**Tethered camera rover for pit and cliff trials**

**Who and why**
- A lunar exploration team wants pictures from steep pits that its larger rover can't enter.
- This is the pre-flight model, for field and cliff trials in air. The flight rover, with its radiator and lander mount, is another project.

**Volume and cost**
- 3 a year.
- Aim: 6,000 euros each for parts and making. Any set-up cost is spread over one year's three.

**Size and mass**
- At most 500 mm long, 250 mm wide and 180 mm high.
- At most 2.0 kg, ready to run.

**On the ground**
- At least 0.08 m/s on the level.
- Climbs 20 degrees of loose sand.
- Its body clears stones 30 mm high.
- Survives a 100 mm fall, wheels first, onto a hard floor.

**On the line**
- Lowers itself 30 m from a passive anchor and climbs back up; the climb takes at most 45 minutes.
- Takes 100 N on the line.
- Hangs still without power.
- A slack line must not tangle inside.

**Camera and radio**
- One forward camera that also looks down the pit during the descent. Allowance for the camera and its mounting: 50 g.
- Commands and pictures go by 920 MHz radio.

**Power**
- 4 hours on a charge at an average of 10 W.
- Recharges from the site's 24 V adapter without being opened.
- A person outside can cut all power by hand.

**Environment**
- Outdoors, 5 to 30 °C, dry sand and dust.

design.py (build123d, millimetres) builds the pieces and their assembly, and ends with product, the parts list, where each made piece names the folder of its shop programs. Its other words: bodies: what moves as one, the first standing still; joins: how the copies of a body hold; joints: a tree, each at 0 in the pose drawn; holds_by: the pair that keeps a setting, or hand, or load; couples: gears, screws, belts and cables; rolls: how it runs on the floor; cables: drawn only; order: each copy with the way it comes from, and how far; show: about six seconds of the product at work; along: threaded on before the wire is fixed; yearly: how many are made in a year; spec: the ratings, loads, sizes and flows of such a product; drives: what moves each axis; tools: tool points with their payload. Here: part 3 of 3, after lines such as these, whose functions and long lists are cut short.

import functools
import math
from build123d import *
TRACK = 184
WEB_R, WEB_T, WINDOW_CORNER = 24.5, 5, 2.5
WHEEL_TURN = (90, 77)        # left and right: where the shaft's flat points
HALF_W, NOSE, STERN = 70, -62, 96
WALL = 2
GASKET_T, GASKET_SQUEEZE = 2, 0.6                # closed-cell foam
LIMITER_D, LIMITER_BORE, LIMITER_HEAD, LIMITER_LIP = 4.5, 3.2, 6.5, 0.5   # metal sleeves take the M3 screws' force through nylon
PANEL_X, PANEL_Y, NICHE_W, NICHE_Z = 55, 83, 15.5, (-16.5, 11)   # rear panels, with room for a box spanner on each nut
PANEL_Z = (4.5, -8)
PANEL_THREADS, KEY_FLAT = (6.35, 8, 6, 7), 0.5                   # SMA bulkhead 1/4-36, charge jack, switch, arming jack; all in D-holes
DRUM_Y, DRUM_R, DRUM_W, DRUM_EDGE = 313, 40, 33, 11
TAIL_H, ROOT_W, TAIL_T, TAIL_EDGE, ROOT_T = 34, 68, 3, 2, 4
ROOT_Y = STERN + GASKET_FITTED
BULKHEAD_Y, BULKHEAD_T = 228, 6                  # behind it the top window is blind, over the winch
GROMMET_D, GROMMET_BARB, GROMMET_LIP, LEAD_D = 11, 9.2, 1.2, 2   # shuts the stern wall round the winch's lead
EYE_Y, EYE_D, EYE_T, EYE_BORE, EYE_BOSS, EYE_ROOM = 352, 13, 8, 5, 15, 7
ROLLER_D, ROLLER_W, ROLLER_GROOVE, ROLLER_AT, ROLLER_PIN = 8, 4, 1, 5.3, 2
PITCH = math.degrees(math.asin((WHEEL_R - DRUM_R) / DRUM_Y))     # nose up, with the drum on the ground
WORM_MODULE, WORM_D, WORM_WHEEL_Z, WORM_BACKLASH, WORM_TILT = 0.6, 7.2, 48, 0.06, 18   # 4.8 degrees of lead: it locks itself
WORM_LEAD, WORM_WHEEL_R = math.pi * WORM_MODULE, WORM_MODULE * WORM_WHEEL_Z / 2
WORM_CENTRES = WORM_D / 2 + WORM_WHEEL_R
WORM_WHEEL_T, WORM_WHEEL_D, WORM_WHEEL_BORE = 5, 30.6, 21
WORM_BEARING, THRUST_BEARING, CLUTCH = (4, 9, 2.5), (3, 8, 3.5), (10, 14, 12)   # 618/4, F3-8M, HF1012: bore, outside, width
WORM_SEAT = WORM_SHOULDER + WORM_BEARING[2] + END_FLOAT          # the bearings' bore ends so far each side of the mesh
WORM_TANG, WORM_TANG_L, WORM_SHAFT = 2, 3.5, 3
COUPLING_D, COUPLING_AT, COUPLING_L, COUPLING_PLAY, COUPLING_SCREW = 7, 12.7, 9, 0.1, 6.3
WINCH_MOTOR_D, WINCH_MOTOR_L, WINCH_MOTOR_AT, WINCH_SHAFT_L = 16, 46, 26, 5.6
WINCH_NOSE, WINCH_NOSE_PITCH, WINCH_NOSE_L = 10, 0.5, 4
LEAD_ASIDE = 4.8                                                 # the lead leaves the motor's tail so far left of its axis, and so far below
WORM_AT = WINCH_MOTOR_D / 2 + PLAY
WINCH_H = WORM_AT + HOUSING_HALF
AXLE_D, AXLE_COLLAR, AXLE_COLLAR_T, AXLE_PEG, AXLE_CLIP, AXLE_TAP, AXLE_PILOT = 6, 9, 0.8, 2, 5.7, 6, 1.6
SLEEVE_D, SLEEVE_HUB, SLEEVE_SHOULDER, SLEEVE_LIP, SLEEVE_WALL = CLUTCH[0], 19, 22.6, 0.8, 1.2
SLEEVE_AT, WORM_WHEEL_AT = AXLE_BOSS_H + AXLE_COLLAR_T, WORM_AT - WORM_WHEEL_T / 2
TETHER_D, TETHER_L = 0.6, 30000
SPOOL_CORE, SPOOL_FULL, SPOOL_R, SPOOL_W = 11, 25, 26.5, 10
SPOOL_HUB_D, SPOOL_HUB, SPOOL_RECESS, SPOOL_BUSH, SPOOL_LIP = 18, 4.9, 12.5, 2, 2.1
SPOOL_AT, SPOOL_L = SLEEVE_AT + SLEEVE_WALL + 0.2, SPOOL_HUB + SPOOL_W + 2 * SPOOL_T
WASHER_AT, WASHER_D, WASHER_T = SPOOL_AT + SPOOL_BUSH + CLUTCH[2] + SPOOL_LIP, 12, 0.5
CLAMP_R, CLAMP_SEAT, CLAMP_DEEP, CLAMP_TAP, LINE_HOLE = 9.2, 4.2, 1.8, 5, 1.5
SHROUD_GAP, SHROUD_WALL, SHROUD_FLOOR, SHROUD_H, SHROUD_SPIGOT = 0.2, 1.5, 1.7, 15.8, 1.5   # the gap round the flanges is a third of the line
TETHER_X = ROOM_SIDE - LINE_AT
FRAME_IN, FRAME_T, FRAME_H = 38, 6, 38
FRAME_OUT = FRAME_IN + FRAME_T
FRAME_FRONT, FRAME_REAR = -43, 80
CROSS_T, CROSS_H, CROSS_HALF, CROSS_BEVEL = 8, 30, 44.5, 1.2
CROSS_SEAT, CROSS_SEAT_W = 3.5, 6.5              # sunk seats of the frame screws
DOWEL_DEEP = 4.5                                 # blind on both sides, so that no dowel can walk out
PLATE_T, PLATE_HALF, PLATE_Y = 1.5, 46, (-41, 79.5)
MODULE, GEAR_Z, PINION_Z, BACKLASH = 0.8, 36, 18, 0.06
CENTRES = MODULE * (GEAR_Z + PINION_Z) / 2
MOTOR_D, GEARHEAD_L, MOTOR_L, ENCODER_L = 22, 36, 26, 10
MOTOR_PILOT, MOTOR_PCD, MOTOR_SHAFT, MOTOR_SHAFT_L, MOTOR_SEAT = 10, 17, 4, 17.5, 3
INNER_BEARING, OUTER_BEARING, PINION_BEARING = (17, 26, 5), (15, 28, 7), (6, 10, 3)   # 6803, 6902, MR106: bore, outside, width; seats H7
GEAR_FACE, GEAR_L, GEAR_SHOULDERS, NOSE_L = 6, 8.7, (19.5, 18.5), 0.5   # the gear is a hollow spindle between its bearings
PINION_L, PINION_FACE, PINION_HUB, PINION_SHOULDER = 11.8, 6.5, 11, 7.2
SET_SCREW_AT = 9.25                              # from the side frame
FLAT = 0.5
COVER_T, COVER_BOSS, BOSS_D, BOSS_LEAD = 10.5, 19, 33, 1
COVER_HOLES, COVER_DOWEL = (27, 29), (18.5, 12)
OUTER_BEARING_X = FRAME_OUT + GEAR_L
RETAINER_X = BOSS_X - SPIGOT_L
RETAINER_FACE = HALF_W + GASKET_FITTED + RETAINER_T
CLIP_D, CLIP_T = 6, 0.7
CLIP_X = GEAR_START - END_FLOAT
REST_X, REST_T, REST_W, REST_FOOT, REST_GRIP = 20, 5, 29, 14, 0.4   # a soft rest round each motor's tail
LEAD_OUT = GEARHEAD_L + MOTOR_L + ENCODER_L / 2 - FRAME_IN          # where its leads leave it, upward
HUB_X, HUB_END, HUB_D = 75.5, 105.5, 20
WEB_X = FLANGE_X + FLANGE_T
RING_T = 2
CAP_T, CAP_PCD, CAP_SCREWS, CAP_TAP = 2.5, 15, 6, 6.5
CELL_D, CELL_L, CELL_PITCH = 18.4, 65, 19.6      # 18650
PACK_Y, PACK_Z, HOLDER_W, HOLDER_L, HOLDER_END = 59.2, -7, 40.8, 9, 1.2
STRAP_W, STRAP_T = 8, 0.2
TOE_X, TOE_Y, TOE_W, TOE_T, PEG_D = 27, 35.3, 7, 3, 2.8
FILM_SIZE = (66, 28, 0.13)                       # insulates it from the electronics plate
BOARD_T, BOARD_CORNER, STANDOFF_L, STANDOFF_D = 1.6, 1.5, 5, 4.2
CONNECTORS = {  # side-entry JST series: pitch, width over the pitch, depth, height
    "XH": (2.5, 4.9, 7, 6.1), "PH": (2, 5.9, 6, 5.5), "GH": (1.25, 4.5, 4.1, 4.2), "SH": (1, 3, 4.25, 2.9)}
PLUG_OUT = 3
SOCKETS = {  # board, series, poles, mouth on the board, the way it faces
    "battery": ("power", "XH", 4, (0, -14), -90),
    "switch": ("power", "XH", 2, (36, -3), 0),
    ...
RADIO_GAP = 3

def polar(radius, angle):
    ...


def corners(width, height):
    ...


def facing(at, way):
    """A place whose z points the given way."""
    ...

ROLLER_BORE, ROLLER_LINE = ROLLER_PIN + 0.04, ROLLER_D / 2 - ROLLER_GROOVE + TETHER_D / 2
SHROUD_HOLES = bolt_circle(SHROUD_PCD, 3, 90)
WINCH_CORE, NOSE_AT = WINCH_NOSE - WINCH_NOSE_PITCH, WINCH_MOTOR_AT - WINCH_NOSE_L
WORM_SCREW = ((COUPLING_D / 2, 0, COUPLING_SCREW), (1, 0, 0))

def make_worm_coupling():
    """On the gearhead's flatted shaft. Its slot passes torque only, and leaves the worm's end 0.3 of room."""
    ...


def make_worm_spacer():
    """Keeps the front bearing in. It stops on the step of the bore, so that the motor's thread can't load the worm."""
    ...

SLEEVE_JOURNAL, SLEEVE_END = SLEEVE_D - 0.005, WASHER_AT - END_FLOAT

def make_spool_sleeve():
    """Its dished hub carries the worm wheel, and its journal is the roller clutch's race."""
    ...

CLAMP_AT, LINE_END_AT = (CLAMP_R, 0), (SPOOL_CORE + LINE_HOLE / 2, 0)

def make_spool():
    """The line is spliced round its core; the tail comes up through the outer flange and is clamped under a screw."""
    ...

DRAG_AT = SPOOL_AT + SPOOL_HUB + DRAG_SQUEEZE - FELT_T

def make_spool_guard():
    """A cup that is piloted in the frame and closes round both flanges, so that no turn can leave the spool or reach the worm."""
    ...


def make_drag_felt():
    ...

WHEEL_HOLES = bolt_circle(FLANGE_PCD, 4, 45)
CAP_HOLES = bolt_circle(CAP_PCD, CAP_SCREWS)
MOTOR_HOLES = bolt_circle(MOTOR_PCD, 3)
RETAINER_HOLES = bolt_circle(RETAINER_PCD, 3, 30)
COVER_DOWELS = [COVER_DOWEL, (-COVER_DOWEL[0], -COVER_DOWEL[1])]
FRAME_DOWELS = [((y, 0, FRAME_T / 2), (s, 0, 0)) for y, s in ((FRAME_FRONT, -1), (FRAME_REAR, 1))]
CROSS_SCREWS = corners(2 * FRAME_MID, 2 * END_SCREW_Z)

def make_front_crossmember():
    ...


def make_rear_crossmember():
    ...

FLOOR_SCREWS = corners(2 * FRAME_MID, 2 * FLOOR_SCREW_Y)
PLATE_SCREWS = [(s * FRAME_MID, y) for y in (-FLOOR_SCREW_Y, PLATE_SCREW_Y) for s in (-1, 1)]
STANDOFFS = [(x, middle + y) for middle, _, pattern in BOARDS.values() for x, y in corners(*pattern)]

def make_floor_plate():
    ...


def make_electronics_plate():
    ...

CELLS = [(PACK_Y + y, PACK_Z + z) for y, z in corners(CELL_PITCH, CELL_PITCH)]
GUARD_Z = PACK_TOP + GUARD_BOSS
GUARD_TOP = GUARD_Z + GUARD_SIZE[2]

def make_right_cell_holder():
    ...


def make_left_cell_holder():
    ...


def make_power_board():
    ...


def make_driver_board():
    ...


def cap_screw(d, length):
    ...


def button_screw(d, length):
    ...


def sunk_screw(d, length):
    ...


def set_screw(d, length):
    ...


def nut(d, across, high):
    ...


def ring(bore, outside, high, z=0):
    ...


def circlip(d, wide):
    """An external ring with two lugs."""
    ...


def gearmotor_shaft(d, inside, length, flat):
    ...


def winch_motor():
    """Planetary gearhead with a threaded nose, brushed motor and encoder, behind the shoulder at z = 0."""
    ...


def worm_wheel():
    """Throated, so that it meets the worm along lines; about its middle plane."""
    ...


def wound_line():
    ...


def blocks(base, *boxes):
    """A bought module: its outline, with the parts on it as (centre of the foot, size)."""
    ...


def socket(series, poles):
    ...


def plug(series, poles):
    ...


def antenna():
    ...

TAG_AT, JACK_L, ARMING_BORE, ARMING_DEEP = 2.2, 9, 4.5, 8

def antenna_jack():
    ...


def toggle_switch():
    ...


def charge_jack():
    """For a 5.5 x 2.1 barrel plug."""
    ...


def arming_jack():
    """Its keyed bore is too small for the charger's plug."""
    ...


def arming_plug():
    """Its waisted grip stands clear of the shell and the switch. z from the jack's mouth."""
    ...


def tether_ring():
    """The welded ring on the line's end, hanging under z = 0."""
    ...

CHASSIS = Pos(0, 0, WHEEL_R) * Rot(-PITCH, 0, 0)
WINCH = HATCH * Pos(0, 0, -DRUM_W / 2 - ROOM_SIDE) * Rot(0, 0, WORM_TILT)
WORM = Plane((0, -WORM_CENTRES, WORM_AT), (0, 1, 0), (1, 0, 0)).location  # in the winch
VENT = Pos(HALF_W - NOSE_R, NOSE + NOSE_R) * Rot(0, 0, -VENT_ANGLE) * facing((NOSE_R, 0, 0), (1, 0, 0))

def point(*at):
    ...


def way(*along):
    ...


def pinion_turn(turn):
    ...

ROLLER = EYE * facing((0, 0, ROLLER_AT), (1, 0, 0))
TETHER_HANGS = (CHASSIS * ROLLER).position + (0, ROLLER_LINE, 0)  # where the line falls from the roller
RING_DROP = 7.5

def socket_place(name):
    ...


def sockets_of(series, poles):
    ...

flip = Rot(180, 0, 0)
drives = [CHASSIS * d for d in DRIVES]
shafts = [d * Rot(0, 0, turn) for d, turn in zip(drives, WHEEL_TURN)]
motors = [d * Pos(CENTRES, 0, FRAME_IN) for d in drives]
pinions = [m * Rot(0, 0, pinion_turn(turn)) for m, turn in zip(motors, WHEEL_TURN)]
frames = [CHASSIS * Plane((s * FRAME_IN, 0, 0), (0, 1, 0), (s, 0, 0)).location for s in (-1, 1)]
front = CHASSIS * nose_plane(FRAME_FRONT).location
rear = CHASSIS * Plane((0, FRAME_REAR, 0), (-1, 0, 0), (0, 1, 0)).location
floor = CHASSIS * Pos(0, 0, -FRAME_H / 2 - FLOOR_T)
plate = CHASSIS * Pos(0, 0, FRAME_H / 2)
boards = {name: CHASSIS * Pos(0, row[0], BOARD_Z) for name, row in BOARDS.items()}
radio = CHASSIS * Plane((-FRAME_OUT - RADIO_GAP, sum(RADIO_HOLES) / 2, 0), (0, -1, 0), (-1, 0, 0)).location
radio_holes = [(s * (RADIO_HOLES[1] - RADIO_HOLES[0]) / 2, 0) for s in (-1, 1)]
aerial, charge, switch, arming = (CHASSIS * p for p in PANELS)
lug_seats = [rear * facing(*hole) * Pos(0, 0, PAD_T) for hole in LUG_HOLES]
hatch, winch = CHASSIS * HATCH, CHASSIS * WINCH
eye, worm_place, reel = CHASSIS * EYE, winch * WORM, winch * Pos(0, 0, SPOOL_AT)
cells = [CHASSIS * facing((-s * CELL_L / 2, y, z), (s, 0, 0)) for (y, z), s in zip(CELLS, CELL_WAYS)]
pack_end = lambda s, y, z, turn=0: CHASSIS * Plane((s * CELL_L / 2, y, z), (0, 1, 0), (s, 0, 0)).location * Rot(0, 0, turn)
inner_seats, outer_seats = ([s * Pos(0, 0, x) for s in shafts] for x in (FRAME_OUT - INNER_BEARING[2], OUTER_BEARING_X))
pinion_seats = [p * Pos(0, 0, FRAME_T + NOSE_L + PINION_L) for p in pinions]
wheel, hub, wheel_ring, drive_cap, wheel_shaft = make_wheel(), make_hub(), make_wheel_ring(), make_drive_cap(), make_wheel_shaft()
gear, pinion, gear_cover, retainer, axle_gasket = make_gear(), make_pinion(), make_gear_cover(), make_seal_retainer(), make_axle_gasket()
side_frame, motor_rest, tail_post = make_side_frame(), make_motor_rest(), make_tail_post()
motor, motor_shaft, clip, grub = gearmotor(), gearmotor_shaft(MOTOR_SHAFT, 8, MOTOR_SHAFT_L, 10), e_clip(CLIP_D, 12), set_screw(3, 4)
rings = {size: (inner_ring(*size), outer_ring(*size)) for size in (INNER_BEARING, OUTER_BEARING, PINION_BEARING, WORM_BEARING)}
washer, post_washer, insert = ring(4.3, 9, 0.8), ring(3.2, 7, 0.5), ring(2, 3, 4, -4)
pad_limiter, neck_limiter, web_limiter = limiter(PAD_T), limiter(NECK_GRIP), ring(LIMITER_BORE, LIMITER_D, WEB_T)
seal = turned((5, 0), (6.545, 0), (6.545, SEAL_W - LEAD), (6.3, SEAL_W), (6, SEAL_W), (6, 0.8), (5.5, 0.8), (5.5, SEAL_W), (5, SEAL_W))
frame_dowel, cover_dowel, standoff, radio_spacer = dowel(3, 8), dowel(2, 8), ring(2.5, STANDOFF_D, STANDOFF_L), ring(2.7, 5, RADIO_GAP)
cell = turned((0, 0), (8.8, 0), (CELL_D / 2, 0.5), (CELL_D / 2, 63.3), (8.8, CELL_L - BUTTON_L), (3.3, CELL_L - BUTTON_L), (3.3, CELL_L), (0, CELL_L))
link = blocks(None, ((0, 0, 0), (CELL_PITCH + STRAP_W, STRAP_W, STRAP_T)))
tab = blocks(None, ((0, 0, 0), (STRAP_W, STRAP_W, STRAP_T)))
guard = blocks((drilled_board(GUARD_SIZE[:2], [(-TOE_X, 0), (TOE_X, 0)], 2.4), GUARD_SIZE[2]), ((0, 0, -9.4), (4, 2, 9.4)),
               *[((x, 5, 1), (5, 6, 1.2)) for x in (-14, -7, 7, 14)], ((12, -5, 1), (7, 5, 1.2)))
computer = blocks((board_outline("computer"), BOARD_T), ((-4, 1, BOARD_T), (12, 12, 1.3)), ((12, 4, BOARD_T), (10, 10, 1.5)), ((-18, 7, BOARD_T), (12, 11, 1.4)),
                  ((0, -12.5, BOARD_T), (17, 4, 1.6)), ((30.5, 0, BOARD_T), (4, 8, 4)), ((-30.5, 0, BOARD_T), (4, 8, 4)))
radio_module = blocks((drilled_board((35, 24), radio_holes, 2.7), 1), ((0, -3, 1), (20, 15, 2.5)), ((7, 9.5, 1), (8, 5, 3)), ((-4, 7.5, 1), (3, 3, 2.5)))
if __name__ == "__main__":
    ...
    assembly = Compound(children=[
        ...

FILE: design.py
        worm_place * Pos(0, 0, WORM_SEAT) * make_worm_spacer(),  # Worm spacer-1
        worm_place * Pos(0, 0, WINCH_MOTOR_AT) * flip * winch_motor(),  # Winch motor-1
        worm_place * Pos(0, 0, NOSE_AT) * flip * gearmotor_shaft(WORM_SHAFT, WINCH_NOSE_L, WINCH_SHAFT_L, WINCH_SHAFT_L - 0.4),  # Winch motor shaft-1
        worm_place * Pos(0, 0, COUPLING_AT) * make_worm_coupling(),  # Worm coupling-1
        worm_place * Pos(-FLAT, 0, COUPLING_AT) * facing(*WORM_SCREW) * set_screw(2, 2),  # Worm screw-1
        winch * make_spool_sleeve(),  # Spool sleeve-1
        winch * ring(SLEEVE_HUB - 0.04, WORM_WHEEL_BORE + 0.04, WORM_WHEEL_T, WORM_WHEEL_AT),  # Tolerance ring-1
        winch * Pos(0, 0, WORM_AT) * worm_wheel(),  # Worm wheel-1
        winch * Pos(0, 0, WINCH_H) * make_spool_guard(),  # Spool guard-1
        winch * Pos(0, 0, DRAG_AT) * make_drag_felt(),  # Drag felt-1
        *[winch * Pos(x, y, WINCH_H + SHROUD_FLOOR - 0.06) * sunk_screw(2, 6) for x, y in SHROUD_HOLES],  # Guard screw
        reel * make_spool(),  # Spool-1
        reel * ring(SLEEVE_JOURNAL - 0.004, CLUTCH[1] + 0.04, CLUTCH[2], SPOOL_BUSH),  # Roller clutch-1
        reel * ring(SLEEVE_D + 0.03, CLUTCH[1] + 0.04, SPOOL_BUSH),  # Spool bush-1
        reel * Pos(*CLAMP_AT, SPOOL_L - CLAMP_DEEP) * button_screw(2, 4),  # Spool screw-1

        winch * ring(AXLE_D + 0.05, WASHER_D, WASHER_T, WASHER_AT),  # Spool washer-1
        winch * Pos(0, 0, WASHER_AT + WASHER_T) * circlip(AXLE_CLIP, 1.4),  # Spool clip-1
        reel * wound_line(),  # Tether-1
        Pos(TETHER_HANGS - (0, 0, RING_DROP)) * tether_ring(),  # Tether ring-1
        *[s * Pos(0, 0, TRACK / 2) * wheel for s in shafts],  # Wheel
        *[s * Pos(0, 0, HUB_X) * hub for s in shafts],  # Hub
        *[s * Pos(x, y, WEB_X) * web_limiter for s in shafts for x, y in WHEEL_HOLES],  # Wheel limiter
        *[s * Pos(0, 0, WEB_X + WEB_T) * wheel_ring for s in shafts],  # Wheel ring
        *[s * Pos(x, y, WEB_X + WEB_T + RING_T) * button_screw(3, 12) for s in shafts for x, y in WHEEL_HOLES],  # Wheel screw
        *[s * Pos(0, 0, HUB_END) * drive_cap for s in shafts],  # Drive cap
        *[s * Pos(x, y, HUB_END + CAP_T) * cap_screw(2.5, 8) for s in shafts for x, y in CAP_HOLES],  # Cap screw
        *[s * Pos(0, 0, HUB_END + CAP_T) * washer for s in shafts],  # End washer
        *[s * Pos(0, 0, HUB_END + CAP_T + 0.8) * cap_screw(4, 8) for s in shafts],  # End screw
        *[s * wheel_shaft for s in shafts],  # Wheel shaft
        *[s * Pos(0, 0, FRAME_OUT) * gear for s in shafts],  # Gear
        *[s * Pos(0, 0, CLIP_X - CLIP_T) * clip for s in shafts],  # Circlip
        *[p * rings[INNER_BEARING][0] for p in inner_seats],  # Frame bearing inner ring
        *[p * rings[INNER_BEARING][1] for p in inner_seats],  # Frame bearing outer ring
        *[p * rings[OUTER_BEARING][0] for p in outer_seats],  # Bearing inner ring
        *[p * rings[OUTER_BEARING][1] for p in outer_seats],  # Bearing outer ring
        *[p * rings[PINION_BEARING][0] for p in pinion_seats],  # Pinion bearing inner ring
        *[p * rings[PINION_BEARING][1] for p in pinion_seats],  # Pinion bearing outer ring
        *[d * Pos(0, 0, RETAINER_X) * retainer for d in drives],  # Seal retainer
        *[d * Pos(0, 0, RETAINER_X) * seal for d in drives],  # Shaft seal
        *[d * Pos(0, 0, HALF_W - GASKET_SQUEEZE / 2) * axle_gasket for d in drives],  # Axle gasket
        *[d * Pos(x, y, RETAINER_FACE - 0.06) * sunk_screw(2, 12) for d in drives for x, y in RETAINER_HOLES],  # Retainer screw
        *[m * motor for m in motors],  # Gearmotor
        *[p * motor_shaft for p in pinions],  # Gearmotor shaft
        *[m * Pos(x, y, FRAME_T - MOTOR_SEAT) * cap_screw(2, 6) for m in motors for x, y in MOTOR_HOLES],  # Motor screw
        *[p * Pos(0, 0, FRAME_T + NOSE_L) * pinion for p in pinions],  # Pinion
        *[p * facing((PINION_HUB / 2, 0, FRAME_T + SET_SCREW_AT), (1, 0, 0)) * grub for p in pinions],  # Set screw
        *[d * Pos(0, 0, FRAME_OUT) * gear_cover for d in drives],  # Gear cover
        *[d * Pos(x, y, FRAME_OUT - 4.5) * cover_dowel for d in drives for x, y in COVER_DOWELS],  # Cover dowel
        *[d * Pos(x, y, FRAME_OUT + COVER_T) * cap_screw(3, 16) for d in drives for x, y in corners(*COVER_HOLES)],  # Cover screw
        *[f * side_frame for f in frames],  # Side frame
        *[d * Pos(CENTRES, 0, -REST_X - REST_T / 2) * motor_rest for d in drives],  # Motor rest
        front * make_front_crossmember(),  # Front crossmember-1
        rear * make_rear_crossmember(),  # Rear crossmember-1
        *[f * facing(*hole) * Pos(0, 0, -DOWEL_DEEP) * frame_dowel for f in frames for hole in FRAME_DOWELS],  # Frame dowel
        *[end * Pos(x, y, CROSS_T - CROSS_SEAT) * cap_screw(3, 10) for end in (front, rear) for x, y in CROSS_SCREWS],  # Frame screw
        floor * make_floor_plate(),  # Floor plate-1
        *[floor * Pos(x, y) * flip * button_screw(3, 6) for x, y in FLOOR_SCREWS],  # Plate screw
        CHASSIS * make_left_cell_holder(),  # Left cell holder-1
        CHASSIS * make_right_cell_holder(),  # Right cell holder-1
        *[c * cell for c in cells],  # Cell
        *[p * link for p in (pack_end(1, CELLS[0][0], PACK_Z, 90), pack_end(-1, PACK_Y, CELLS[0][1]), pack_end(1, CELLS[1][0], PACK_Z, 90))],  # Cell link
        *[pack_end(-1, *CELLS[k]) * tab for k in (3, 2)],  # Cell tab
        CHASSIS * Pos(0, PACK_Y, GUARD_Z) * guard,  # Protection board-1
        *[CHASSIS * Pos(s * TOE_X, PACK_Y, GUARD_TOP) * button_screw(2.2, 6.5) for s in (-1, 1)],  # Pack screw
        *[p * Pos(0, 0, LIMITER_LIP) * button_screw(3, 8) for p in lug_seats],  # Battery screw
        plate * make_electronics_plate(),  # Electronics plate-1
        plate * Pos(0, PACK_Y, -FILM_SIZE[2]) * blocks(None, ((0, 0, 0), FILM_SIZE)),  # Insulating film-1
        *[plate * Pos(x, y, PLATE_T) * button_screw(3, 6) for x, y in PLATE_SCREWS],  # Plate screw
        *[plate * Pos(x, y) * standoff for x, y in STANDOFFS],  # Standoff
        boards["computer"] * computer,  # Computer-1
        boards["driver"] * make_driver_board(),  # Driver board-1
        boards["power"] * make_power_board(),  # Power board-1
        *[plate * Pos(x, y, STANDOFF_L + BOARD_T) * button_screw(2.5, 6) for x, y in STANDOFFS],  # Board screw
        *[p * socket("XH", 4) for p in sockets_of("XH", 4)],  # Battery socket
        *[p * plug("XH", 4) for p in sockets_of("XH", 4)],  # Battery plug
        *[p * socket("XH", 2) for p in sockets_of("XH", 2)],  # Loop socket
        *[p * plug("XH", 2) for p in sockets_of("XH", 2)],  # Loop plug
        *[p * socket("PH", 2) for p in sockets_of("PH", 2)],  # Charge socket
        *[p * plug("PH", 2) for p in sockets_of("PH", 2)],  # Charge plug
        *[p * socket("PH", 5) for p in sockets_of("PH", 5)],  # Supply socket
        *[p * plug("PH", 5) for p in sockets_of("PH", 5)],  # Supply plug
        *[p * socket("PH", 3) for p in sockets_of("PH", 3)],  # Phase socket
        *[p * plug("PH", 3) for p in sockets_of("PH", 3)],  # Phase plug
        *[p * socket("GH", 8) for p in sockets_of("GH", 8)],  # Sensor socket
        *[p * plug("GH", 8) for p in sockets_of("GH", 8)],  # Sensor plug
        *[p * socket("GH", 4) for p in sockets_of("GH", 4)],  # Host socket
        *[p * plug("GH", 4) for p in sockets_of("GH", 4)],  # Host plug
        *[p * socket("SH", 6) for p in sockets_of("SH", 6)],  # Winch socket
        *[p * plug("SH", 6) for p in sockets_of("SH", 6)],  # Winch plug
        radio * radio_module,  # Radio-1
        *[radio * Pos(x, y, -RADIO_GAP) * radio_spacer for x, y in radio_holes],  # Radio spacer
        *[radio * Pos(x, y, 1) * button_screw(2.5, 8) for x, y in radio_holes],  # Radio screw
        aerial * antenna_jack(),  # Antenna jack-1
        aerial * nut(PANEL_THREADS[0], 8, 2),  # Antenna nut-1
        aerial * Pos(0, 0, 2) * antenna(),  # Antenna-1
        charge * charge_jack(),  # Charge jack-1
        charge * nut(PANEL_THREADS[1], 10, 2),  # Jack nut-1
        switch * toggle_switch(),  # Main switch-1
        switch * nut(PANEL_THREADS[2], 8, 2),  # Switch nut-1
        arming * arming_jack(),  # Arming jack-1
        arming * nut(PANEL_THREADS[3], 9, 2),  # Arming nut-1
        arming * Pos(0, 0, 3) * arming_plug(),  # Arming plug-1
    ])


# ================================================================ harness
def cable(d, colour, *route):
    """A cable along straight runs, with each corner of the route rounded."""
    route, radius = [Vector(p) for p in route], 3.3 * d + 0.1
    runs = [(b - a).normalized() for a, b in zip(route, route[1:])]
    marks = [(route[0], runs[0])]
    for corner, before, after in zip(route[1:], runs, runs[1:]):
        back = radius * math.tan(math.radians(before.get_angle(after)) / 2)
        middle = (before + after).normalized()
        bulge = (after - before).normalized() * (math.hypot(radius, back) - radius)
        marks += [(corner - before * back, before), (corner + bulge, middle), (corner + after * back, after)]
    marks.append((route[-1], runs[-1]))
    return {"d": d, "finish": f"{colour} plastic", "through": [["chassis", point(*p), way(*v)] for p, v in marks]}


def plugged(name, across=0, out=0):
    """Where a lead leaves its plug, or a point further out on that line."""
    high = CONNECTORS[SOCKETS[name][1]][3]
    return tuple((socket_place(name) * Pos(PLUG_OUT + out, across, high / 2)).position)


def motor_leads(s, side):
    """Up from a motor's tail, through the open notch of the electronics plate and over the far side frame, to the driver board."""
    start = lambda y: [(-s * LEAD_OUT, y, MOTOR_D / 2 - 0.6), (-s * LEAD_OUT, y, 13.7), (-s * (LEAD_OUT + 8), y, 21.7)]
    fore, aft, phases, sensors = s * CENTRES - 1.3, s * CENTRES + 1.3, f"{side} phases", f"{side} sensors"
    wide = [(-s * 44, aft, 21.7), (-s * 57, aft + 7, 21.7)] if s > 0 else [(-s * 57, fore, 21.7)]
    return [cable(2, "orange", *start(fore if s > 0 else aft), (-s * 53, fore if s > 0 else aft, 21.7), plugged(phases, out=9), plugged(phases)),
            cable(2.2, "grey", *start(aft if s > 0 else fore), *wide, plugged(sensors, out=13), plugged(sensors))]


def winch_lead():
    """From the winch motor's tail, through the tie tube and up the rear crossmember's notch, over the power board to the driver board."""
    x, y, z = (WINCH * WORM * Pos(-LEAD_ASIDE, LEAD_ASIDE, WINCH_MOTOR_AT + WINCH_MOTOR_L)).position
    rise, lane, over = FRAME_REAR + CROSS_T / 2, plugged("winch")[0], 30
    return cable(LEAD_D, "blue", (x, y, z), (x, BULKHEAD_Y, z), (0, ROOT_Y + ROOT_T, 0), (0, rise, 0), (0, rise, 17), (lane / 4, rise - 2, over), (lane, rise - 24, over),
                 (lane, 52, over), plugged("winch", out=4), plugged("winch"))


def tether():
    """Off the underside of the spool, through the wiper and over the roller to its ring."""
    roller = EYE_Y + ROLLER_AT
    rise = math.degrees(math.asin((SPOOL_FULL + ROLLER_LINE) / (roller - DRUM_Y)))
    on = lambda y, radius, slope: ["chassis", point(*(Vector(TETHER_X, y, 0) + (0, *polar(radius, slope + 90)))), way(0, *polar(1, slope))]
    return {"d": TETHER_D, "finish": "yellow plastic", "through": [
        on(DRUM_Y, -SPOOL_FULL, rise), *[on(roller, ROLLER_LINE, slope) for slope in (rise, 0, -45, PITCH - 90)], ["ring", list(TETHER_HANGS - (0, 0, RING_DROP)), [0, 0, -1]]]}


def cell_tap(colour, s, y, z, pad_y):
    """From a strap on the cells to its pad on the protection board."""
    x, top = s * (CELL_L / 2 + STRAP_T), GUARD_TOP + 0.7
    return cable(1.2, colour, (x, y, z), (x + s * 3.2, y, z + 3.2), (x + s * 3.2, pad_y, top), (s * 29.5, pad_y, top))


# ================================================================ order of assembly
RIGHT, AFT, UP = Vector(1, 0, 0), Vector(0, 1, 0), Vector(0, 0, 1)


def copies(name, *numbers):
    return [f"{name}-{n}" for n in numbers]


def series(name, first, last):
    return copies(name, *range(first, last + 1))


def put(names, *moves):
    """A step of the order; the moves lead from its place outward, in the chassis' directions."""
    step = {"put": [names] if isinstance(names, str) else names}
    if len(moves) == 1:
        step.update({"from": way(*moves[0]), "travel": round(moves[0].length, 1)})
    elif moves:
        step["path"] = [[round(v * move.length, 3) for v in way(*move)] for move in moves]
    return step


def radial(n, angle):
    """A direction square to the axle, at an angle in the left (1) or right (2) drive."""
    y, z = polar(1, angle)
    return Vector(0, y * (2 * n - 3), z)


def bearing(name, n):
    return [f"{name} inner ring-{n}", f"{name} outer ring-{n}"]


def gearbox_steps(n):
    """A closed gearbox, which can run on the bench."""
    out = RIGHT * (2 * n - 3)
    return [put(f"Side frame-{n}"),
            put(f"Frame dowel-{2 * n - 1}", -AFT * 10), put(f"Frame dowel-{2 * n}", AFT * 10),
            put(series("Cover dowel", 2 * n - 1, 2 * n), out * 10),
            {"group": f"motor {n}", "steps": [put([f"Gearmotor-{n}", f"Gearmotor shaft-{n}"]), put(f"Motor rest-{n}", out * 80)]},
            put(f"@motor {n}", -out * 25), put(series("Motor screw", 3 * n - 2, 3 * n), out * 20),
            {"group": f"pinion {n}", "steps": [put(f"Pinion-{n}"), put(bearing("Pinion bearing", n), out * 8)]},
            put(f"@pinion {n}", out * 15), put(f"Set screw-{n}", radial(n, pinion_turn(WHEEL_TURN[n - 1])) * 20),
            {"group": f"spindle {n}", "steps": [put(f"Gear-{n}"), put(bearing("Frame bearing", n), -out * 10), put(bearing("Bearing", n), out * 10)]},
            put(f"@spindle {n}", out * 25), put(f"Gear cover-{n}", out * 20),
            put(series("Cover screw", 4 * n - 3, 4 * n), out * 30)]


def axle_steps(n):
    out = RIGHT * (2 * n - 3)
    return [put(f"Wheel shaft-{n}", out * 40), put(f"Circlip-{n}", radial(n, WHEEL_TURN[n - 1]) * 50),
            {"group": f"seal {n}", "steps": [put(f"Seal retainer-{n}"), put(f"Shaft seal-{n}", -out * 12), put(f"Axle gasket-{n}", -out * 15)]},
            put(f"@seal {n}", out * 50), put(series("Retainer screw", 3 * n - 2, 3 * n), out * 55)]


def wheel_steps(n):
    out = RIGHT * (2 * n - 3)
    return [{"group": f"wheel {n}", "steps": [
                put(f"Wheel-{n}"), put(series("Wheel limiter", 4 * n - 3, 4 * n), out * 20), put(f"Hub-{n}", -out * 35),
                put(f"Wheel ring-{n}", out * 20), put(series("Wheel screw", 4 * n - 3, 4 * n), out * 25)]},
            put(f"@wheel {n}", out * 40), put(f"Drive cap-{n}", out * 10), put(series("Cap screw", 6 * n - 5, 6 * n), out * 15),
            put(f"End washer-{n}", out * 10), put(f"End screw-{n}", out * 15)]


def along(place, *direction):
    """A direction of that place, in the chassis."""
    return (place * Pos(*direction)).position - place.position


WORM_WAY = along(WINCH * WORM, 0, 0, 1)
THRUST_WASHERS = ["Thrust bearing shaft washer-1", "Thrust bearing housing washer-1"]
WINCH_STEPS = [
    put("Winch frame-1"), put("Spool axle-1", -RIGHT * 15), put(THRUST_WASHERS, WORM_WAY * 45), put(bearing("Worm bearing", 1), WORM_WAY * 40),
    {"group": "worm wheel", "steps": [put("Spool sleeve-1"), put("Tolerance ring-1", -RIGHT * 25), put("Worm wheel-1", -RIGHT * 25)]},
    put("@worm wheel", -RIGHT * 30),
    {"group": "worm", "steps": [put("Worm-1"), put(bearing("Worm bearing", 2), WORM_WAY * 10)]},
    {**put("@worm", WORM_WAY * 42), "lead": WORM_LEAD, "at": point(*(WINCH * WORM).position)}, put("Worm spacer-1", WORM_WAY * 18),
    {"group": "winch motor", "steps": [put(["Winch motor-1", "Winch motor shaft-1"]), put("Worm coupling-1", -WORM_WAY * 10), put("Worm screw-1", along(WINCH * WORM, 10, 0, 0))]},
    put("@winch motor", WORM_WAY * 20),
    put("Spool guard-1", -RIGHT * 25), put(series("Guard screw", 1, 3), -RIGHT * 25), put("Drag felt-1", -RIGHT * 20),
    {"group": "spool", "steps": [put("Spool-1"), put("Roller clutch-1", RIGHT * 16), put("Spool bush-1", RIGHT * 5), {"put": ["Tether-1"], "in_place": "wound"}, put("Spool screw-1", -RIGHT * 10)]},
    put("@spool", -RIGHT * 25), put("Spool washer-1", -RIGHT * 10), put("Spool clip-1", -RIGHT * 10)]

PLUG_NAMES = {("XH", 4): "Battery", ("XH", 2): "Loop", ("PH", 2): "Charge", ("PH", 5): "Supply", ("PH", 3): "Phase", ("GH", 8): "Sensor", ("GH", 4): "Host", ("SH", 6): "Winch"}


def connector(name, half):
    """The copy that is the socket or the plug of that connector."""
    kind = SOCKETS[name][1:3]
    return f"{PLUG_NAMES[kind]} {half}-{[k for k, row in SOCKETS.items() if row[1:3] == kind].index(name) + 1}"


def thread(male, d, pitch, start, end):
    return {"male": male, "d": d, "pitch": pitch, "from": list(start), "to": list(end)}


def made(folder, material, finish, **more):
    return {"folder": folder, "material": material, "finish": finish, **more}


def panel_part(name, d, pitch, out, **more):
    return {"bought": name, "finish": "nickel", "threads": [thread(True, d, pitch, (0, 0, -WALL), (0, 0, out))], **more}


def panel_nut(name, d, pitch, finish="nickel"):
    return {"bought": name, "finish": finish, "material": "brass", "grams": 0.5, "threads": [thread(False, d, pitch, (0, 0, 0), (0, 0, 2))]}


def screw(name, finish="stainless steel"):
    return {"bought": name, "finish": finish}


SHELL, ANODISED, STAINLESS = "#242324 plastic", "aluminium", "stainless steel"
GEARMOTOR = "brushless gear motor 22 mm 12 V 4 W 189:1 with encoder, all sensor outputs open-collector"
CAMERA = "camera module 5 MP 3.3 V with M12 lens holder"
WINCH_MOTOR = "planetary gear motor 16 mm 12 V 5 W 25:1 with encoder and threaded nose"
MR106, B618, F3 = "ball bearing MR106 6 x 10 x 3", "open ball bearing 618/4 4 x 9 x 2.5", "thrust ball bearing F3-8M 3 x 8 x 3.5"
LENS = "M12 wide-angle lens 115 degrees"
TAG_Y = PANEL_Y - JACK_L - 4
FRONT_CELL, REAR_CELL, LOW, HIGH = CELLS[0][0], CELLS[2][0], CELLS[0][1], CELLS[2][1]

product = {
    "name": "Two-wheeled tethered lunar micro rover",
    "yearly": 3,  # pre-flight models, for field and cliff trials in air; the flight rover, with its radiator and lander mount, is another build
    "pieces": {
        "Lower shell": made("lower_shell", "PA12", SHELL),
        "Upper shell": made("upper_shell", "PA12", SHELL),
        "Tail arm": made("tail_arm", "PA12", SHELL),
        "Drum cover": made("drum_cover", "PA12", SHELL),
        "Wheel": made("wheel", "PA12", "#efe2b4 plastic"),
        "Left cell holder": made("left_cell_holder", "PA12", "#d8d4c8 plastic"),
        "Right cell holder": made("right_cell_holder", "PA12", "#d8d4c8 plastic"),
        "Gasket": made("gasket", "foam", "#b4452c rubber"),
        "Axle gasket": made("axle_gasket", "foam", "black rubber"),
        "Tail gasket": made("tail_gasket", "foam", "black rubber"),
        "Hatch gasket": made("hatch_gasket", "foam", "black rubber"),
        "Drag felt": made("drag_felt", "felt", "#d9d4c4 felt"),
        "Line wiper": made("line_wiper", "felt", "#d9d4c4 felt"),
        "Motor rest": made("motor_rest", "silicone", "#b4452c rubber"),
        "Bezel": made("bezel", "aluminium 6061-T6", "#66635f anodised aluminium"),
        "Camera mount": made("camera_mount", "aluminium 5052-H32", ANODISED),
        "Tie tube": made("tie_tube", "aluminium 6061-T6", "#1d1d1f anodised aluminium"),
        "Tail post": made("tail_post", "aluminium 7075-T6", ANODISED),
        "Winch frame": made("winch_frame", "aluminium 7075-T6", ANODISED,
                            threads=[thread(False, WINCH_NOSE, WINCH_NOSE_PITCH, *[(x, -WORM_CENTRES, WORM_AT) for x in (WINCH_MOTOR_AT, NOSE_AT - 1)])]),
        "Spool axle": made("spool_axle", "phosphor bronze", "bronze"),
        "Worm": made("worm", "case-hardening steel 16MnCr5", "polished steel"),
        "Worm coupling": made("worm_coupling", "stainless steel 303", STAINLESS),
        "Worm spacer": made("worm_spacer", "aluminium 6061-T6", ANODISED),
        "Spool sleeve": made("spool_sleeve", "bearing steel 100Cr6", "steel"),
        "Spool": made("spool", "aluminium 7075-T6", ANODISED),
        "Spool guard": made("spool_guard", "acetal (POM)", "white plastic"),
        "Tether eye": made("tether_eye", "aluminium 7075-T6", "#3a3936 anodised aluminium"),
        "Eye roller": made("eye_roller", "phosphor bronze", "bronze"),
        "Hub": made("hub", "aluminium 7075-T6", ANODISED),
        "Wheel ring": made("wheel_ring", "aluminium 5052-H32", ANODISED),
        "Drive cap": made("drive_cap", "stainless steel 303", STAINLESS),
        "Wheel shaft": made("wheel_shaft", "stainless steel 420", STAINLESS),
        "Gear": made("gear", "brass C360", "brass"),
        "Pinion": made("pinion", "stainless steel 303", STAINLESS),
        "Seal retainer": made("seal_retainer", "aluminium 6061-T6", ANODISED),
        "Gear cover": made("gear_cover", "aluminium 7075-T6", ANODISED),
        "Side frame": made("side_frame", "aluminium 7075-T6", ANODISED),
        "Front crossmember": made("front_crossmember", "aluminium 7075-T6", ANODISED),
        "Rear crossmember": made("rear_crossmember", "aluminium 7075-T6", ANODISED),
        "Floor plate": made("floor_plate", "aluminium 5052-H32", ANODISED),
        "Electronics plate": made("electronics_plate", "aluminium 5052-H32", ANODISED),
        "Power board": made("power_board", "FR4", "green"),
        "Driver board": made("driver_board", "FR4", "green"),
        "Gearmotor": {"bought": GEARMOTOR, "finish": "steel", "material": "steel", "grams": 128,
                      "threads": [thread(False, 2, 0.4, (x, y, 0), (x, y, -4)) for x, y in MOTOR_HOLES]},
        "Gearmotor shaft": {"bought": GEARMOTOR, "finish": "steel", "material": "hardened steel", "grams": 3},
        "Winch motor": {"bought": WINCH_MOTOR, "finish": "steel", "material": "steel", "grams": 49,
                        "threads": [thread(True, WINCH_NOSE, WINCH_NOSE_PITCH, (0, 0, 0), (0, 0, WINCH_NOSE_L))]},
        "Winch motor shaft": {"bought": WINCH_MOTOR, "finish": "steel", "material": "hardened steel", "grams": 0.7},
        "Worm wheel": {"bought": "throated worm wheel CuSn12, module 0.6, 48 teeth, right hand, for a 7.2 worm, bore 21 H7", "finish": "bronze", "material": "phosphor bronze", "grams": 14},
        **{f"Worm bearing {half} ring": {"bought": B618, "finish": STAINLESS, "material": "hardened steel", "grams": grams} for half, grams in (("inner", 0.2), ("outer", 0.5))},
        **{f"Thrust bearing {half} washer": {"bought": F3, "finish": STAINLESS, "material": "hardened steel", "grams": grams} for half, grams in (("shaft", 0.3), ("housing", 0.6))},
        "Tolerance ring": {"bought": "torque-limiting tolerance ring 19 x 21 x 5, slips at 3.2 N m +-15%", "finish": STAINLESS, "material": "stainless spring steel 301", "grams": 0.6},
        "Roller clutch": {"bought": "drawn cup roller clutch HF1012 10 x 14 x 12, 5.3 N m", "finish": "steel", "material": "hardened steel", "grams": 4},
        "Spool bush": {"bought": "sintered bronze ring 10 x 14 x 2", "finish": "bronze", "material": "sintered bronze", "grams": 1},
        "Spool washer": {"bought": "shim ring DIN 988 6 x 12 x 0.5", "finish": STAINLESS, "material": "stainless steel 304", "grams": 0.3},
        "Grommet": {"bought": "sealing grommet for a hole of 8 in a wall of 2, bore 1.6", "finish": "black rubber", "material": "rubber EPDM", "grams": 0.4},
        "Tether": {"bought": "hollow-braided UHMWPE line 0.6 mm x 31 m, 600 N", "finish": "#d8c25a plastic", "grams": 8},
        "Tether ring": {"bought": "welded stainless ring 9 x 1.6, 1 kN", "finish": STAINLESS, "material": "stainless steel 304", "grams": 0.4},
        **{f"{name} {half} ring": {"bought": size, "finish": STAINLESS} for name, size in (("Bearing", "BEARING 6902"), ("Frame bearing", "BEARING 6803")) for half in ("inner", "outer")},
        **{f"Pinion bearing {half} ring": {"bought": MR106, "finish": STAINLESS, "material": "hardened steel", "grams": 0.4} for half in ("inner", "outer")},
        **{name: {"bought": f"knurled stainless compression limiter M3, 3.2 x 4.5 x {size}", "finish": STAINLESS, "material": "stainless steel 303", "grams": 0.3}
           for name, size in (("Limiter", "2.5, head 6.5"), ("Neck limiter", "4, head 6.5"), ("Wheel limiter", "5"))},
        "Shaft seal": {"bought": "spring-energised PTFE lip seal 10 x 13 x 2.5", "finish": "white plastic", "material": "PTFE", "grams": 0.4},
        "Circlip": screw("DIN6799 6"),
        "Spool clip": {"bought": "circlip DIN 471 6 x 0.7", "finish": STAINLESS, "material": "stainless spring steel 301", "grams": 0.1},
        "Lens O-ring": {"bought": "ORING 22x2.5", "finish": "black rubber", "material": "rubber FKM"},
        "Vent membrane": {"bought": "self-adhesive ePTFE vent membrane 6", "finish": "#77757c plastic", "grams": 0.01},
        "Insulating film": {"bought": "self-adhesive polyimide film 66 x 28 x 0.13", "finish": "#c98a1c plastic", "grams": 0.3},
        "Camera board": {"bought": CAMERA, "finish": "#1c6b3c plastic", "material": "FR4", "grams": 4},
        "Lens holder": {"bought": CAMERA, "finish": "black plastic", "grams": 1, "threads": [thread(False, 12, 0.5, (0, 0, 9), (0, 0, 3))]},
        "Lens": {"bought": LENS, "finish": "#17161c anodised aluminium", "grams": 9, "threads": [thread(True, 12, 0.5, (0, 0, 12), (0, 0, 4))]},
        "Lens glass": {"bought": LENS, "finish": "#2b2440 plastic", "material": "glass", "grams": 1},
        "Cell": {"bought": "lithium-ion cell 18650, 3.6 V 2.9 Ah, rated to 75 C when discharging", "finish": "#2f6fb3 paint", "material": "steel DC01", "grams": 46},
        "Cell link": {"bought": "nickel-plated battery strip 8 x 0.2 x 27.6", "finish": "nickel", "material": "steel DC01", "grams": 0.4},
        "Cell tab": {"bought": "nickel-plated battery strip 8 x 0.2 x 8", "finish": "nickel", "material": "steel DC01", "grams": 0.1},
        "Protection board": {"bought": "4S lithium-ion protection board 14.4 V 5 A with balancer and two thermistors", "finish": "#1c6b3c plastic", "material": "FR4", "grams": 6},
        "Computer": {"bought": "ARM computer module 65 x 30, 5 V 2 W, with camera port", "finish": "#1c6b3c plastic", "material": "FR4", "grams": 11},
        "Radio": {"bought": "920 MHz radio module 3.3 V 0.3 W", "finish": "#24488c plastic", "material": "FR4", "grams": 7},
        "Antenna": {"bought": "920 MHz whip antenna, SMA", "finish": "black plastic", "grams": 9, "threads": [thread(False, 6.35, 0.706, (0, 0, 0), (0, 0, 5))]},
        "Antenna jack": panel_part("SMA bulkhead jack with pigtail", 6.35, 0.706, 7, finish="gold", material="brass", grams=3),
        "Antenna nut": panel_nut("SMA panel nut 1/4-36", 6.35, 0.706, "gold"),
        "Main switch": panel_part("miniature toggle switch 28 V 5 A", 6, 0.75, 5, grams=5),
        "Switch nut": panel_nut("panel nut M6 x 0.75, 8 across flats", 6, 0.75),
        "Charge jack": panel_part("rear-mount DC jack 5.5 x 2.1, 30 V 5 A", 8, 0.75, 3, grams=4),
        "Jack nut": panel_nut("panel nut M8 x 0.75, 10 across flats", 8, 0.75),
        "Arming jack": panel_part("keyed 2-pole push-pull socket size 00, rear mount, 30 V 5 A", 7, 0.5, 3, grams=3),
        "Arming nut": panel_nut("panel nut M7 x 0.5, 9 across flats", 7, 0.5),
        "Arming plug": {"bought": "keyed 2-pole push-pull shorting plug size 00, 5 A, with grip", "finish": "#c0281e plastic", "grams": 4},
        **{f"{name} {half}": {"bought": f"JST {kind} {poles}-pole {word}", "finish": colour, "material": "PA6", "grams": 0.4}
           for (kind, poles), name in PLUG_NAMES.items() for half, word, colour in (("socket", "side-entry header", "#e6dcc0 plastic"), ("plug", "keyed plug", "white plastic"))},
        "Shell screw": screw("ISO7380 M3x8"),
        "Bezel screw": screw("ISO10642 M2x6"),
        "Drum screw": screw("ISO10642 M2x6", "blackened steel"),
        "Insert": screw("INSERT M2x4", "brass"),
        "Camera screw": screw("ISO4762 M2x10"),
        "Neck bolt": screw("ISO4762 M3x10"),
        "Neck insert": screw("INSERT M3x5", "brass"),
        "Tail screw": screw("ISO4762 M3x25"),
        "Tail washer": screw("ISO7089 M3"),
        "Hatch insert": screw("INSERT M2x4", "brass"),
        "Guard screw": screw("ISO10642 M2x6"),
        "Spool screw": screw("ISO7045 M2x4"),
        "Worm screw": screw("ISO4026 M2x2", "blackened steel"),
        "Roller pin": screw("ISO2338 2x12"),
        "Wheel screw": screw("ISO7380 M3x12"),
        "Cap screw": screw("ISO4762 M2.5x8", "blackened steel"),
        "End washer": screw("ISO7089 M4"),
        "End screw": screw("ISO4762 M4x8", "blackened steel"),
        "Set screw": screw("ISO4026 M3x4", "blackened steel"),
        "Retainer screw": screw("ISO10642 M2x12"),
        "Motor screw": screw("ISO4762 M2x6"),
        "Cover dowel": screw("ISO2338 2x8"),
        "Cover screw": screw("ISO4762 M3x16"),
        "Frame dowel": screw("ISO2338 3x8"),
        "Frame screw": screw("ISO4762 M3x10"),
        "Plate screw": screw("ISO7380 M3x6"),
        "Pack screw": screw("TAPPING 2.2x6.5"),
        "Battery screw": screw("ISO7380 M3x8"),
        "Standoff": screw("STANDOFF M2.5x5"),
        "Board screw": screw("ISO7380 M2.5x6"),
        "Radio spacer": {"bought": "nylon spacer 2.7 x 5 x 3", "finish": "white plastic", "material": "PA6", "grams": 0.1},
        "Radio screw": screw("ISO7380 M2.5x8"),
    },
    "bodies": {
        "chassis": ["Lower shell-1"],
        **{f"{side} wheel": [f"{name}-{n}" for name in ("Wheel", "Hub", "Wheel ring", "Drive cap", "End washer", "End screw", "Wheel shaft", "Gear", "Circlip", "Bearing inner ring", "Frame bearing inner ring")]
           + series("Wheel screw", 4 * n - 3, 4 * n) + series("Wheel limiter", 4 * n - 3, 4 * n) + series("Cap screw", 6 * n - 5, 6 * n)
           for n, side in ((1, "left"), (2, "right"))},
        **{f"{side} pinion": [f"{name}-{n}" for name in ("Pinion", "Gearmotor shaft", "Set screw", "Pinion bearing inner ring")] for n, side in ((1, "left"), (2, "right"))},
        "sleeve": ["Spool sleeve-1", "Tolerance ring-1", "Worm wheel-1"],
        "spool": ["Spool-1", "Roller clutch-1", "Spool bush-1", "Tether-1", "Spool screw-1"],
        "worm": ["Worm-1", "Winch motor shaft-1", "Worm coupling-1", "Worm screw-1", THRUST_WASHERS[0], *series("Worm bearing inner ring", 1, 2)],
        "roller": ["Eye roller-1"],
        "ring": ["Tether ring-1"],
    },
    "joins": [
        *[[insert, "Lower shell-1", "press"] for insert in series("Insert", 1, 4)],
        ["Neck insert-1", "Drum cover-1", "press"], ["Hatch insert-1", "Tail arm-1", "press"],
        *[[f"Limiter-{k}", seat, "press"] for k, seat in enumerate(["Upper shell-1"] * 4 + ["Lower shell-1"] * 4 + ["Right cell holder-1", "Left cell holder-1"], 1)],
        *[[sleeve, "Tail arm-1", "press"] for sleeve in series("Neck limiter", 1, 2)],
        *[[f"Wheel limiter-{k}", f"Wheel-{(k + 3) // 4}", "press"] for k in range(1, 9)],
        *[[standoff, "Electronics plate-1", "press"] for standoff in series("Standoff", 1, 12)],
        *[[f"{name}-{k}", f"Side frame-{(k + 1) // 2}", "press"] for name in ("Frame dowel", "Cover dowel") for k in range(1, 5)],
        *[[f"{name} inner ring-{n}", f"{seat}-{n}", "press"] for n in (1, 2) for name, seat in (("Bearing", "Gear"), ("Frame bearing", "Gear"), ("Pinion bearing", "Pinion"))],
        *[[f"Shaft seal-{n}", f"Seal retainer-{n}", "press"] for n in (1, 2)],
        ["Spool axle-1", "Winch frame-1", "press"],
        *[["Tolerance ring-1", seat, "press"] for seat in ("Spool sleeve-1", "Worm wheel-1")],
        ["Roller clutch-1", "Spool-1", "press"], ["Spool bush-1", "Spool-1", "press"],
        *[[f"Circlip-{n}", f"Wheel shaft-{n}", "snap"] for n in (1, 2)],
        ["Spool clip-1", "Spool axle-1", "snap"],
        ["Tether-1", "Spool-1", "linked"],
        ["Vent membrane-1", "Lower shell-1", "glue"],
        ["Gasket-1", "Lower shell-1", "glue"], ["Hatch gasket-1", "Drum cover-1", "glue"], ["Line wiper-1", "Tether eye-1", "glue"],
        ["Insulating film-1", "Electronics plate-1", "glue"],

        *[[f"Motor rest-{n}", "Floor plate-1", "glue"] for n in (1, 2)],
        # Epoxy; the posts are bonded as they stand on the crossmember
        *[[name, "Tail arm-1", "glue"] for name in ("Tether eye-1", "Tie tube-1", *series("Tail post", 1, 4))],
        # Anaerobic retaining compound, in the far cheek and on the pin's trailing end, so that the roller stays free
        ["Roller pin-1", "Tether eye-1", "glue"],
        # Neutral silicone fills the play round the cells
        *[[cell, f"{side} cell holder-1", "glue"] for cell in series("Cell", 1, 4) for side in ("Left", "Right")],
        # Every machine screw gets low-strength thread lock; only the threads that turn, or that a motor twists, are listed
        *[[f"{screw}-{n}", f"{seat}-{n}", "glue"] for n in (1, 2) for screw, seat in (("End screw", "Wheel shaft"), ("Set screw", "Pinion"))],
        ["Worm screw-1", "Worm coupling-1", "glue"], ["Winch motor-1", "Winch frame-1", "glue"],
        *[[strap, f"Cell-{k}", "weld"] for strap, cells in (("Cell link-1", (1, 4)), ("Cell link-2", (1, 2)), ("Cell link-3", (2, 3)), ("Cell tab-1", (4,)), ("Cell tab-2", (3,))) for k in cells],
        *[[connector(name, "socket"), f"{row[0].capitalize()} board-1", "solder"] for name, row in SOCKETS.items()],
        *[[connector(name, "plug"), connector(name, "socket"), "press"] for name in SOCKETS],
        ["Arming plug-1", "Arming jack-1", "press"],
    ],
    "joints": [
        *[{"name": f"{side} wheel", "type": "hinge", "on": "chassis", "moves": f"{side} wheel", "at": point(s * OUTER_BEARING_X, 0, 0), "axis": [1, 0, 0]}
          for s, side in ((-1, "left"), (1, "right"))],
        *[{"name": f"{side} pinion", "type": "hinge", "on": "chassis", "moves": f"{side} pinion", "at": point(s * FRAME_IN, s * CENTRES, 0), "axis": [1, 0, 0]}
          for s, side in ((-1, "left"), (1, "right"))],
        {"name": "spool", "type": "hinge", "on": "chassis", "moves": "sleeve", "at": point(TETHER_X, DRUM_Y, 0), "axis": [1, 0, 0]},
        # The clutch's rollers wedge on the sleeve whenever the line pulls harder than the felts hold, about 1 N
        {"name": "freewheel", "type": "hinge", "on": "sleeve", "moves": "spool", "at": point(TETHER_X, DRUM_Y, 0), "axis": [1, 0, 0], "holds_by": ["Roller clutch-1", "Spool sleeve-1"]},
        {"name": "worm", "type": "hinge", "on": "chassis", "moves": "worm", "at": point(*(WINCH * WORM).position), "axis": way(*WORM_WAY)},
        {"name": "roller", "type": "hinge", "on": "chassis", "moves": "roller", "at": point(*ROLLER.position), "axis": [1, 0, 0]},
        {"name": "tether", "type": "cord", "on": "chassis", "moves": "ring", "at": list(TETHER_HANGS), "axis": [0, 0, -1], "range": [0, TETHER_L]},
    ],
    "couples": [*[{"follows": f"{side} pinion", "drive": f"{side} wheel", "ratio": -GEAR_Z / PINION_Z, "between": [f"Pinion-{n}", f"Gear-{n}"]}
                  for n, side in ((1, "left"), (2, "right"))],
                {"follows": "worm", "drive": "spool", "ratio": WORM_WHEEL_Z, "between": ["Worm-1", "Worm wheel-1"]},
                {"follows": "tether", "drive": "spool", "ratio": math.radians(SPOOL_FULL), "drum": "Spool-1"}],
    # Wheels, 378:1 at 50%: 12 rpm is 4,540 rpm of the motor, 0.5 N m takes 2.6 mN m, and the current limit of 0.5 A gives 1.2 N m.
    # Winch, 1,200:1 at 30%, 8.5 mN m/A and 5 ohm: 1.2 N m (48 N on a full spool) at 7.5 rpm takes 3.3 mN m at 9,000 rpm, 0.41 A and 10.1 V; from rest, at 24%,
    #   the limit of 0.7 A gives 1.6 N m. The hanging rover asks 0.53 N m, and 0.56 at a cliff's lip, with roller and felts.
    "drives": [*[{"joint": f"{side} wheel", "by": [f"Gearmotor-{n}", f"Gearmotor shaft-{n}"], "rated": 0.5, "peak": 1.2, "speed": 72, "brake": False}
                 for n, side in ((1, "left"), (2, "right"))],
               {"joint": "spool", "by": ["Winch motor-1", "Winch motor shaft-1"], "rated": 1.2, "peak": 1.6, "speed": 45, "brake": False}],
    "rolls": {"along": [0, -1, 0], "wheels": [["left wheel", "Wheel-1"], ["right wheel", "Wheel-2"]]},
    # Battery: 4S1P 18650, 14.4 V 41.8 Wh, through its protection board (red, black, two thermistors white) to the power board's 3 A slow fuse.
    # Stop circuit: fuse, main switch and arming plug in series; opening either cuts all rails. The bridges sleep unless the controller holds them awake.
    # Charge: 24 V from the rear jack, past a damping capacitor and a suppressor, to the power board's charger, which gives the fused side 16.8 V 1 A,
    #   and stops by timer, or outside 0 to 40 C on its own thermistor.
    # 14.4 V, 1.8 A peak: power board, supply cable, the driver board's two three-phase bridges (2.5 A each), one phase cable (3 cores) to each wheel motor
    #   (pulsed down to 12 V; at 0.5 A the bridge's comparator breaks the timer's outputs), and its H-bridge (chops at 0.7 A), by the winch lead (6 cores) to the winch motor.
    # 5 V, 1 A: step-down converter on the power board, supply cable (5 cores), across the driver board, host cable (4 cores, with the serial link) to the computer.
    # 5 V, 0.1 A: the driver board's own converter; to each motor's Hall sensors and encoder by its sensor cable (8 cores, with the winding's thermistor), and to the winch's encoder.
    # 3.3 V, 0.05 A: regulator on the driver board, for its controller and inertial unit. The computer's own 3.3 V feeds the camera (ribbon) and the radio (radio cable; coax to the antenna).
    # No brakes (the worm holds the spool), no fans; no wire crosses a joint, and the tether carries none.
    "cables": [
        *motor_leads(-1, "left"), *motor_leads(1, "right"), winch_lead(), tether(),
        cell_tap("black", -1, FRONT_CELL, HIGH, FRONT_CELL), cell_tap("blue", 1, FRONT_CELL, HIGH, FRONT_CELL), cell_tap("blue", -1, PACK_Y, LOW, PACK_Y - 4.5),
        cell_tap("blue", 1, REAR_CELL, HIGH, REAR_CELL), cell_tap("red", -1, REAR_CELL, HIGH, REAR_CELL),
        *[cable(1.4, colour, (x, 50, GUARD_TOP + 0.8), (x, 40, GUARD_TOP + 0.8), plugged("battery", x, 6), plugged("battery", x))
          for x, colour in ((-3.75, "black"), (-1.25, "white"), (1.25, "white"), (3.75, "red"))],
        cable(1.4, "red", plugged("switch", 1.25), plugged("switch", 1.25, 12.5), (PANEL_X - 3, 62, PANEL_Z[0]), (PANEL_X - 3, PANEL_Y - 16, PANEL_Z[0])),
        cable(1.4, "red", (PANEL_X + 3, PANEL_Y - 16, PANEL_Z[0]), (PANEL_X + 3, 61, PANEL_Z[0]), (PANEL_X + TAG_AT, 61, PANEL_Z[1]), (PANEL_X + TAG_AT, TAG_Y, PANEL_Z[1])),
        cable(1.4, "red", (PANEL_X - TAG_AT, TAG_Y, PANEL_Z[1]), (PANEL_X - TAG_AT, 57, PANEL_Z[1]), plugged("switch", -1.25, 13.3), plugged("switch", -1.25)),
        *[cable(1.2, colour, (x, TAG_Y, PANEL_Z[1]), (x, 62, PANEL_Z[1]), (x, 62, 20), plugged("charge", across, -x - 40), plugged("charge", across))
          for x, across, colour in ((TAG_AT - PANEL_X, 1, "red"), (-TAG_AT - PANEL_X, -1, "black"))],
        cable(2.4, "red", plugged("supply out"), plugged("supply out", out=14), plugged("supply in", out=9), plugged("supply in")),
        cable(1.8, "yellow", plugged("host"), plugged("host", out=6.2), (50.2, -24, 27.7), (32.5, -24, 27.7)),
        cable(1.8, "green", (-32.5, -24, 27.7), (-46, -24, 27.7), (-46, -10, 24.7), (-46, 36, 24.7), (-49.5, 47, 24), (-49.5, 47, 12)),
        cable(1.1, "grey", (-PANEL_X, PANEL_Y - 11, PANEL_Z[0]), (-PANEL_X, 69, PANEL_Z[0]), (-49.8, 63, 7.5), (-49.8, 59.5, 7.5)),
        cable(0.3, "white", (0, -37.6, 12.5), (0, -37.6, 15), (0, -42, 20), (0, -42, 26.4), (0, -38.5, 26.4)),
    ],
    "order": [
        put("Lower shell-1"),
        put(series("Insert", 1, 4), -AFT * 12),
        put(series("Limiter", 5, 6), (-AFT - UP) * 8), put(series("Limiter", 7, 8), (AFT - UP) * 8),
        put("Vent membrane-1", along(VENT, 0, 0, 12)), put("Grommet-1", AFT * 10),
        put(["Charge jack-1", "Arming jack-1"], -AFT * 20, UP * 45), put(["Antenna jack-1", "Main switch-1"], -AFT * 20, UP * 35),
        put(["Jack nut-1", "Arming nut-1"], AFT * 20), put(["Antenna nut-1", "Switch nut-1"], AFT * 20),
        {"group": "frame", "steps": [
            put("Front crossmember-1"), put("Camera mount-1", AFT * 10),
            put(["Camera board-1", "Lens holder-1"], AFT * 15), put(series("Camera screw", 1, 4), AFT * 15),
            {"group": "left drive", "steps": gearbox_steps(1)}, put("@left drive", AFT * 20),
            {"group": "right drive", "steps": gearbox_steps(2)}, put("@right drive", AFT * 4.5, RIGHT * 90),
            put(series("Frame screw", 1, 4), -AFT * 20),
            put("Rear crossmember-1", AFT * 10), put(series("Frame screw", 5, 8), AFT * 20),
            put("Floor plate-1", -UP * 30), put(series("Plate screw", 1, 4), -UP * 15),
            put(series("Radio spacer", 1, 2), -RIGHT * 25), put("Radio-1", -RIGHT * 25), put(series("Radio screw", 1, 2), -RIGHT * 25)]},
        put("@frame", UP * 60),
        put(series("Shell screw", 5, 6), (-AFT - UP) * 15), put(series("Shell screw", 7, 8), (AFT - UP) * 15),
        *axle_steps(1), *axle_steps(2),
        {"group": "tail", "steps": [
            put("Tail arm-1"), put("Tie tube-1", -AFT * 140), put("Hatch insert-1", -RIGHT * 10),
            {"group": "eye", "steps": [put("Tether eye-1"), put("Line wiper-1", -AFT * 8), put("Eye roller-1", AFT * 12), put("Roller pin-1", -RIGHT * 15)]}, put("@eye", AFT * 12),
            {"group": "winch", "steps": WINCH_STEPS}, put("@winch", -RIGHT * 40),
            {"group": "hatch", "steps": [put("Drum cover-1"), put("Neck insert-1", UP * 10), put("Hatch gasket-1", RIGHT * 15)]}, put("@hatch", -RIGHT * 25),
            put(series("Neck limiter", 1, 2), UP * 30), put(series("Neck bolt", 1, 2), UP * 35), put(series("Drum screw", 1, 2), -RIGHT * 10),
            put("Tether ring-1", AFT * 15)]},
        put(series("Tail post", 1, 4), AFT * 15), put("Tail gasket-1", AFT * 15), put("@tail", AFT * 15),
        put(series("Tail washer", 1, 4), AFT * 30), put(series("Tail screw", 1, 4), AFT * 30),
        put(["Lens-1", "Lens glass-1"], -AFT * 25), put("Lens O-ring-1", -AFT * 10), put("Bezel-1", -AFT * 10), put(series("Bezel screw", 1, 4), -AFT * 12),
        {"group": "battery", "steps": [
            put("Left cell holder-1"), put(series("Cell", 1, 4), RIGHT * 15), put("Right cell holder-1", RIGHT * 15),
            put(copies("Cell link", 1, 3), RIGHT * 10), put(["Cell link-2", "Cell tab-1", "Cell tab-2"], -RIGHT * 10),
            put(series("Limiter", 9, 10), UP * 8), put("Protection board-1", UP * 12), put(series("Pack screw", 1, 2), UP * 12)]},
        put("@battery", UP * 65), put(series("Battery screw", 1, 2), UP * 30),
        {"group": "electronics", "steps": [
            put("Electronics plate-1"), put(series("Standoff", 1, 12), -UP * 10), put("Insulating film-1", -UP * 10),
            *[step for board in ("power", "driver") for step in (
                {"group": board, "steps": [put(f"{board.capitalize()} board-1"), put([connector(name, "socket") for name, row in SOCKETS.items() if row[0] == board], UP * 10)]},
                put(f"@{board}", UP * 15))],
            put("Computer-1", UP * 15), put(series("Board screw", 1, 12), UP * 15)]},
        put("@electronics", UP * 25), put(series("Plate screw", 5, 8), UP * 25),
        *[put(connector(name, "plug"), Vector(*polar(6.5, row[4])), UP * 15) for name, row in SOCKETS.items()],
        put("Gasket-1", UP * 20),
        {"group": "lid", "steps": [put("Upper shell-1"), put(series("Limiter", 1, 2), (UP - AFT) * 8), put(series("Limiter", 3, 4), (UP + AFT) * 8)]}, put("@lid", UP * 30),
        put(series("Shell screw", 1, 2), (UP - AFT) * 15), put(series("Shell screw", 3, 4), (UP + AFT) * 15),
        *wheel_steps(1), *wheel_steps(2),
        put("Antenna-1", AFT * 20), put("Arming plug-1", AFT * 25),
    ],
    "show": [
        {"move": {"roll": 260}, "seconds": 3},
        {"move": {"spool": 35}, "seconds": 1},
        {"move": {"spool": 0}, "seconds": 1},
        {"move": {"roll": 400}, "seconds": 1.5},
    ],
    "tools": [{"on": "Camera board-1", "at": point(0, NOSE, 0), "payload_kg": 0.05}],
    "spec": {
        "grams": 2000,
        "volts": 14.4, "watts": 10, "run_hours": 4,
        "loads": [{"on": "Tether eye-1", "newtons": 100, "way": way(0, 1, 0), "at": point(TETHER_X, EYE_Y + EYE_T, 0)}, {"joint": "spool", "newton_metres": 100 * SPOOL_FULL / 1000},
                  {"joint": "left wheel", "newton_metres": 1.2}, {"joint": "right wheel", "newton_metres": 1.2}],
    },
}
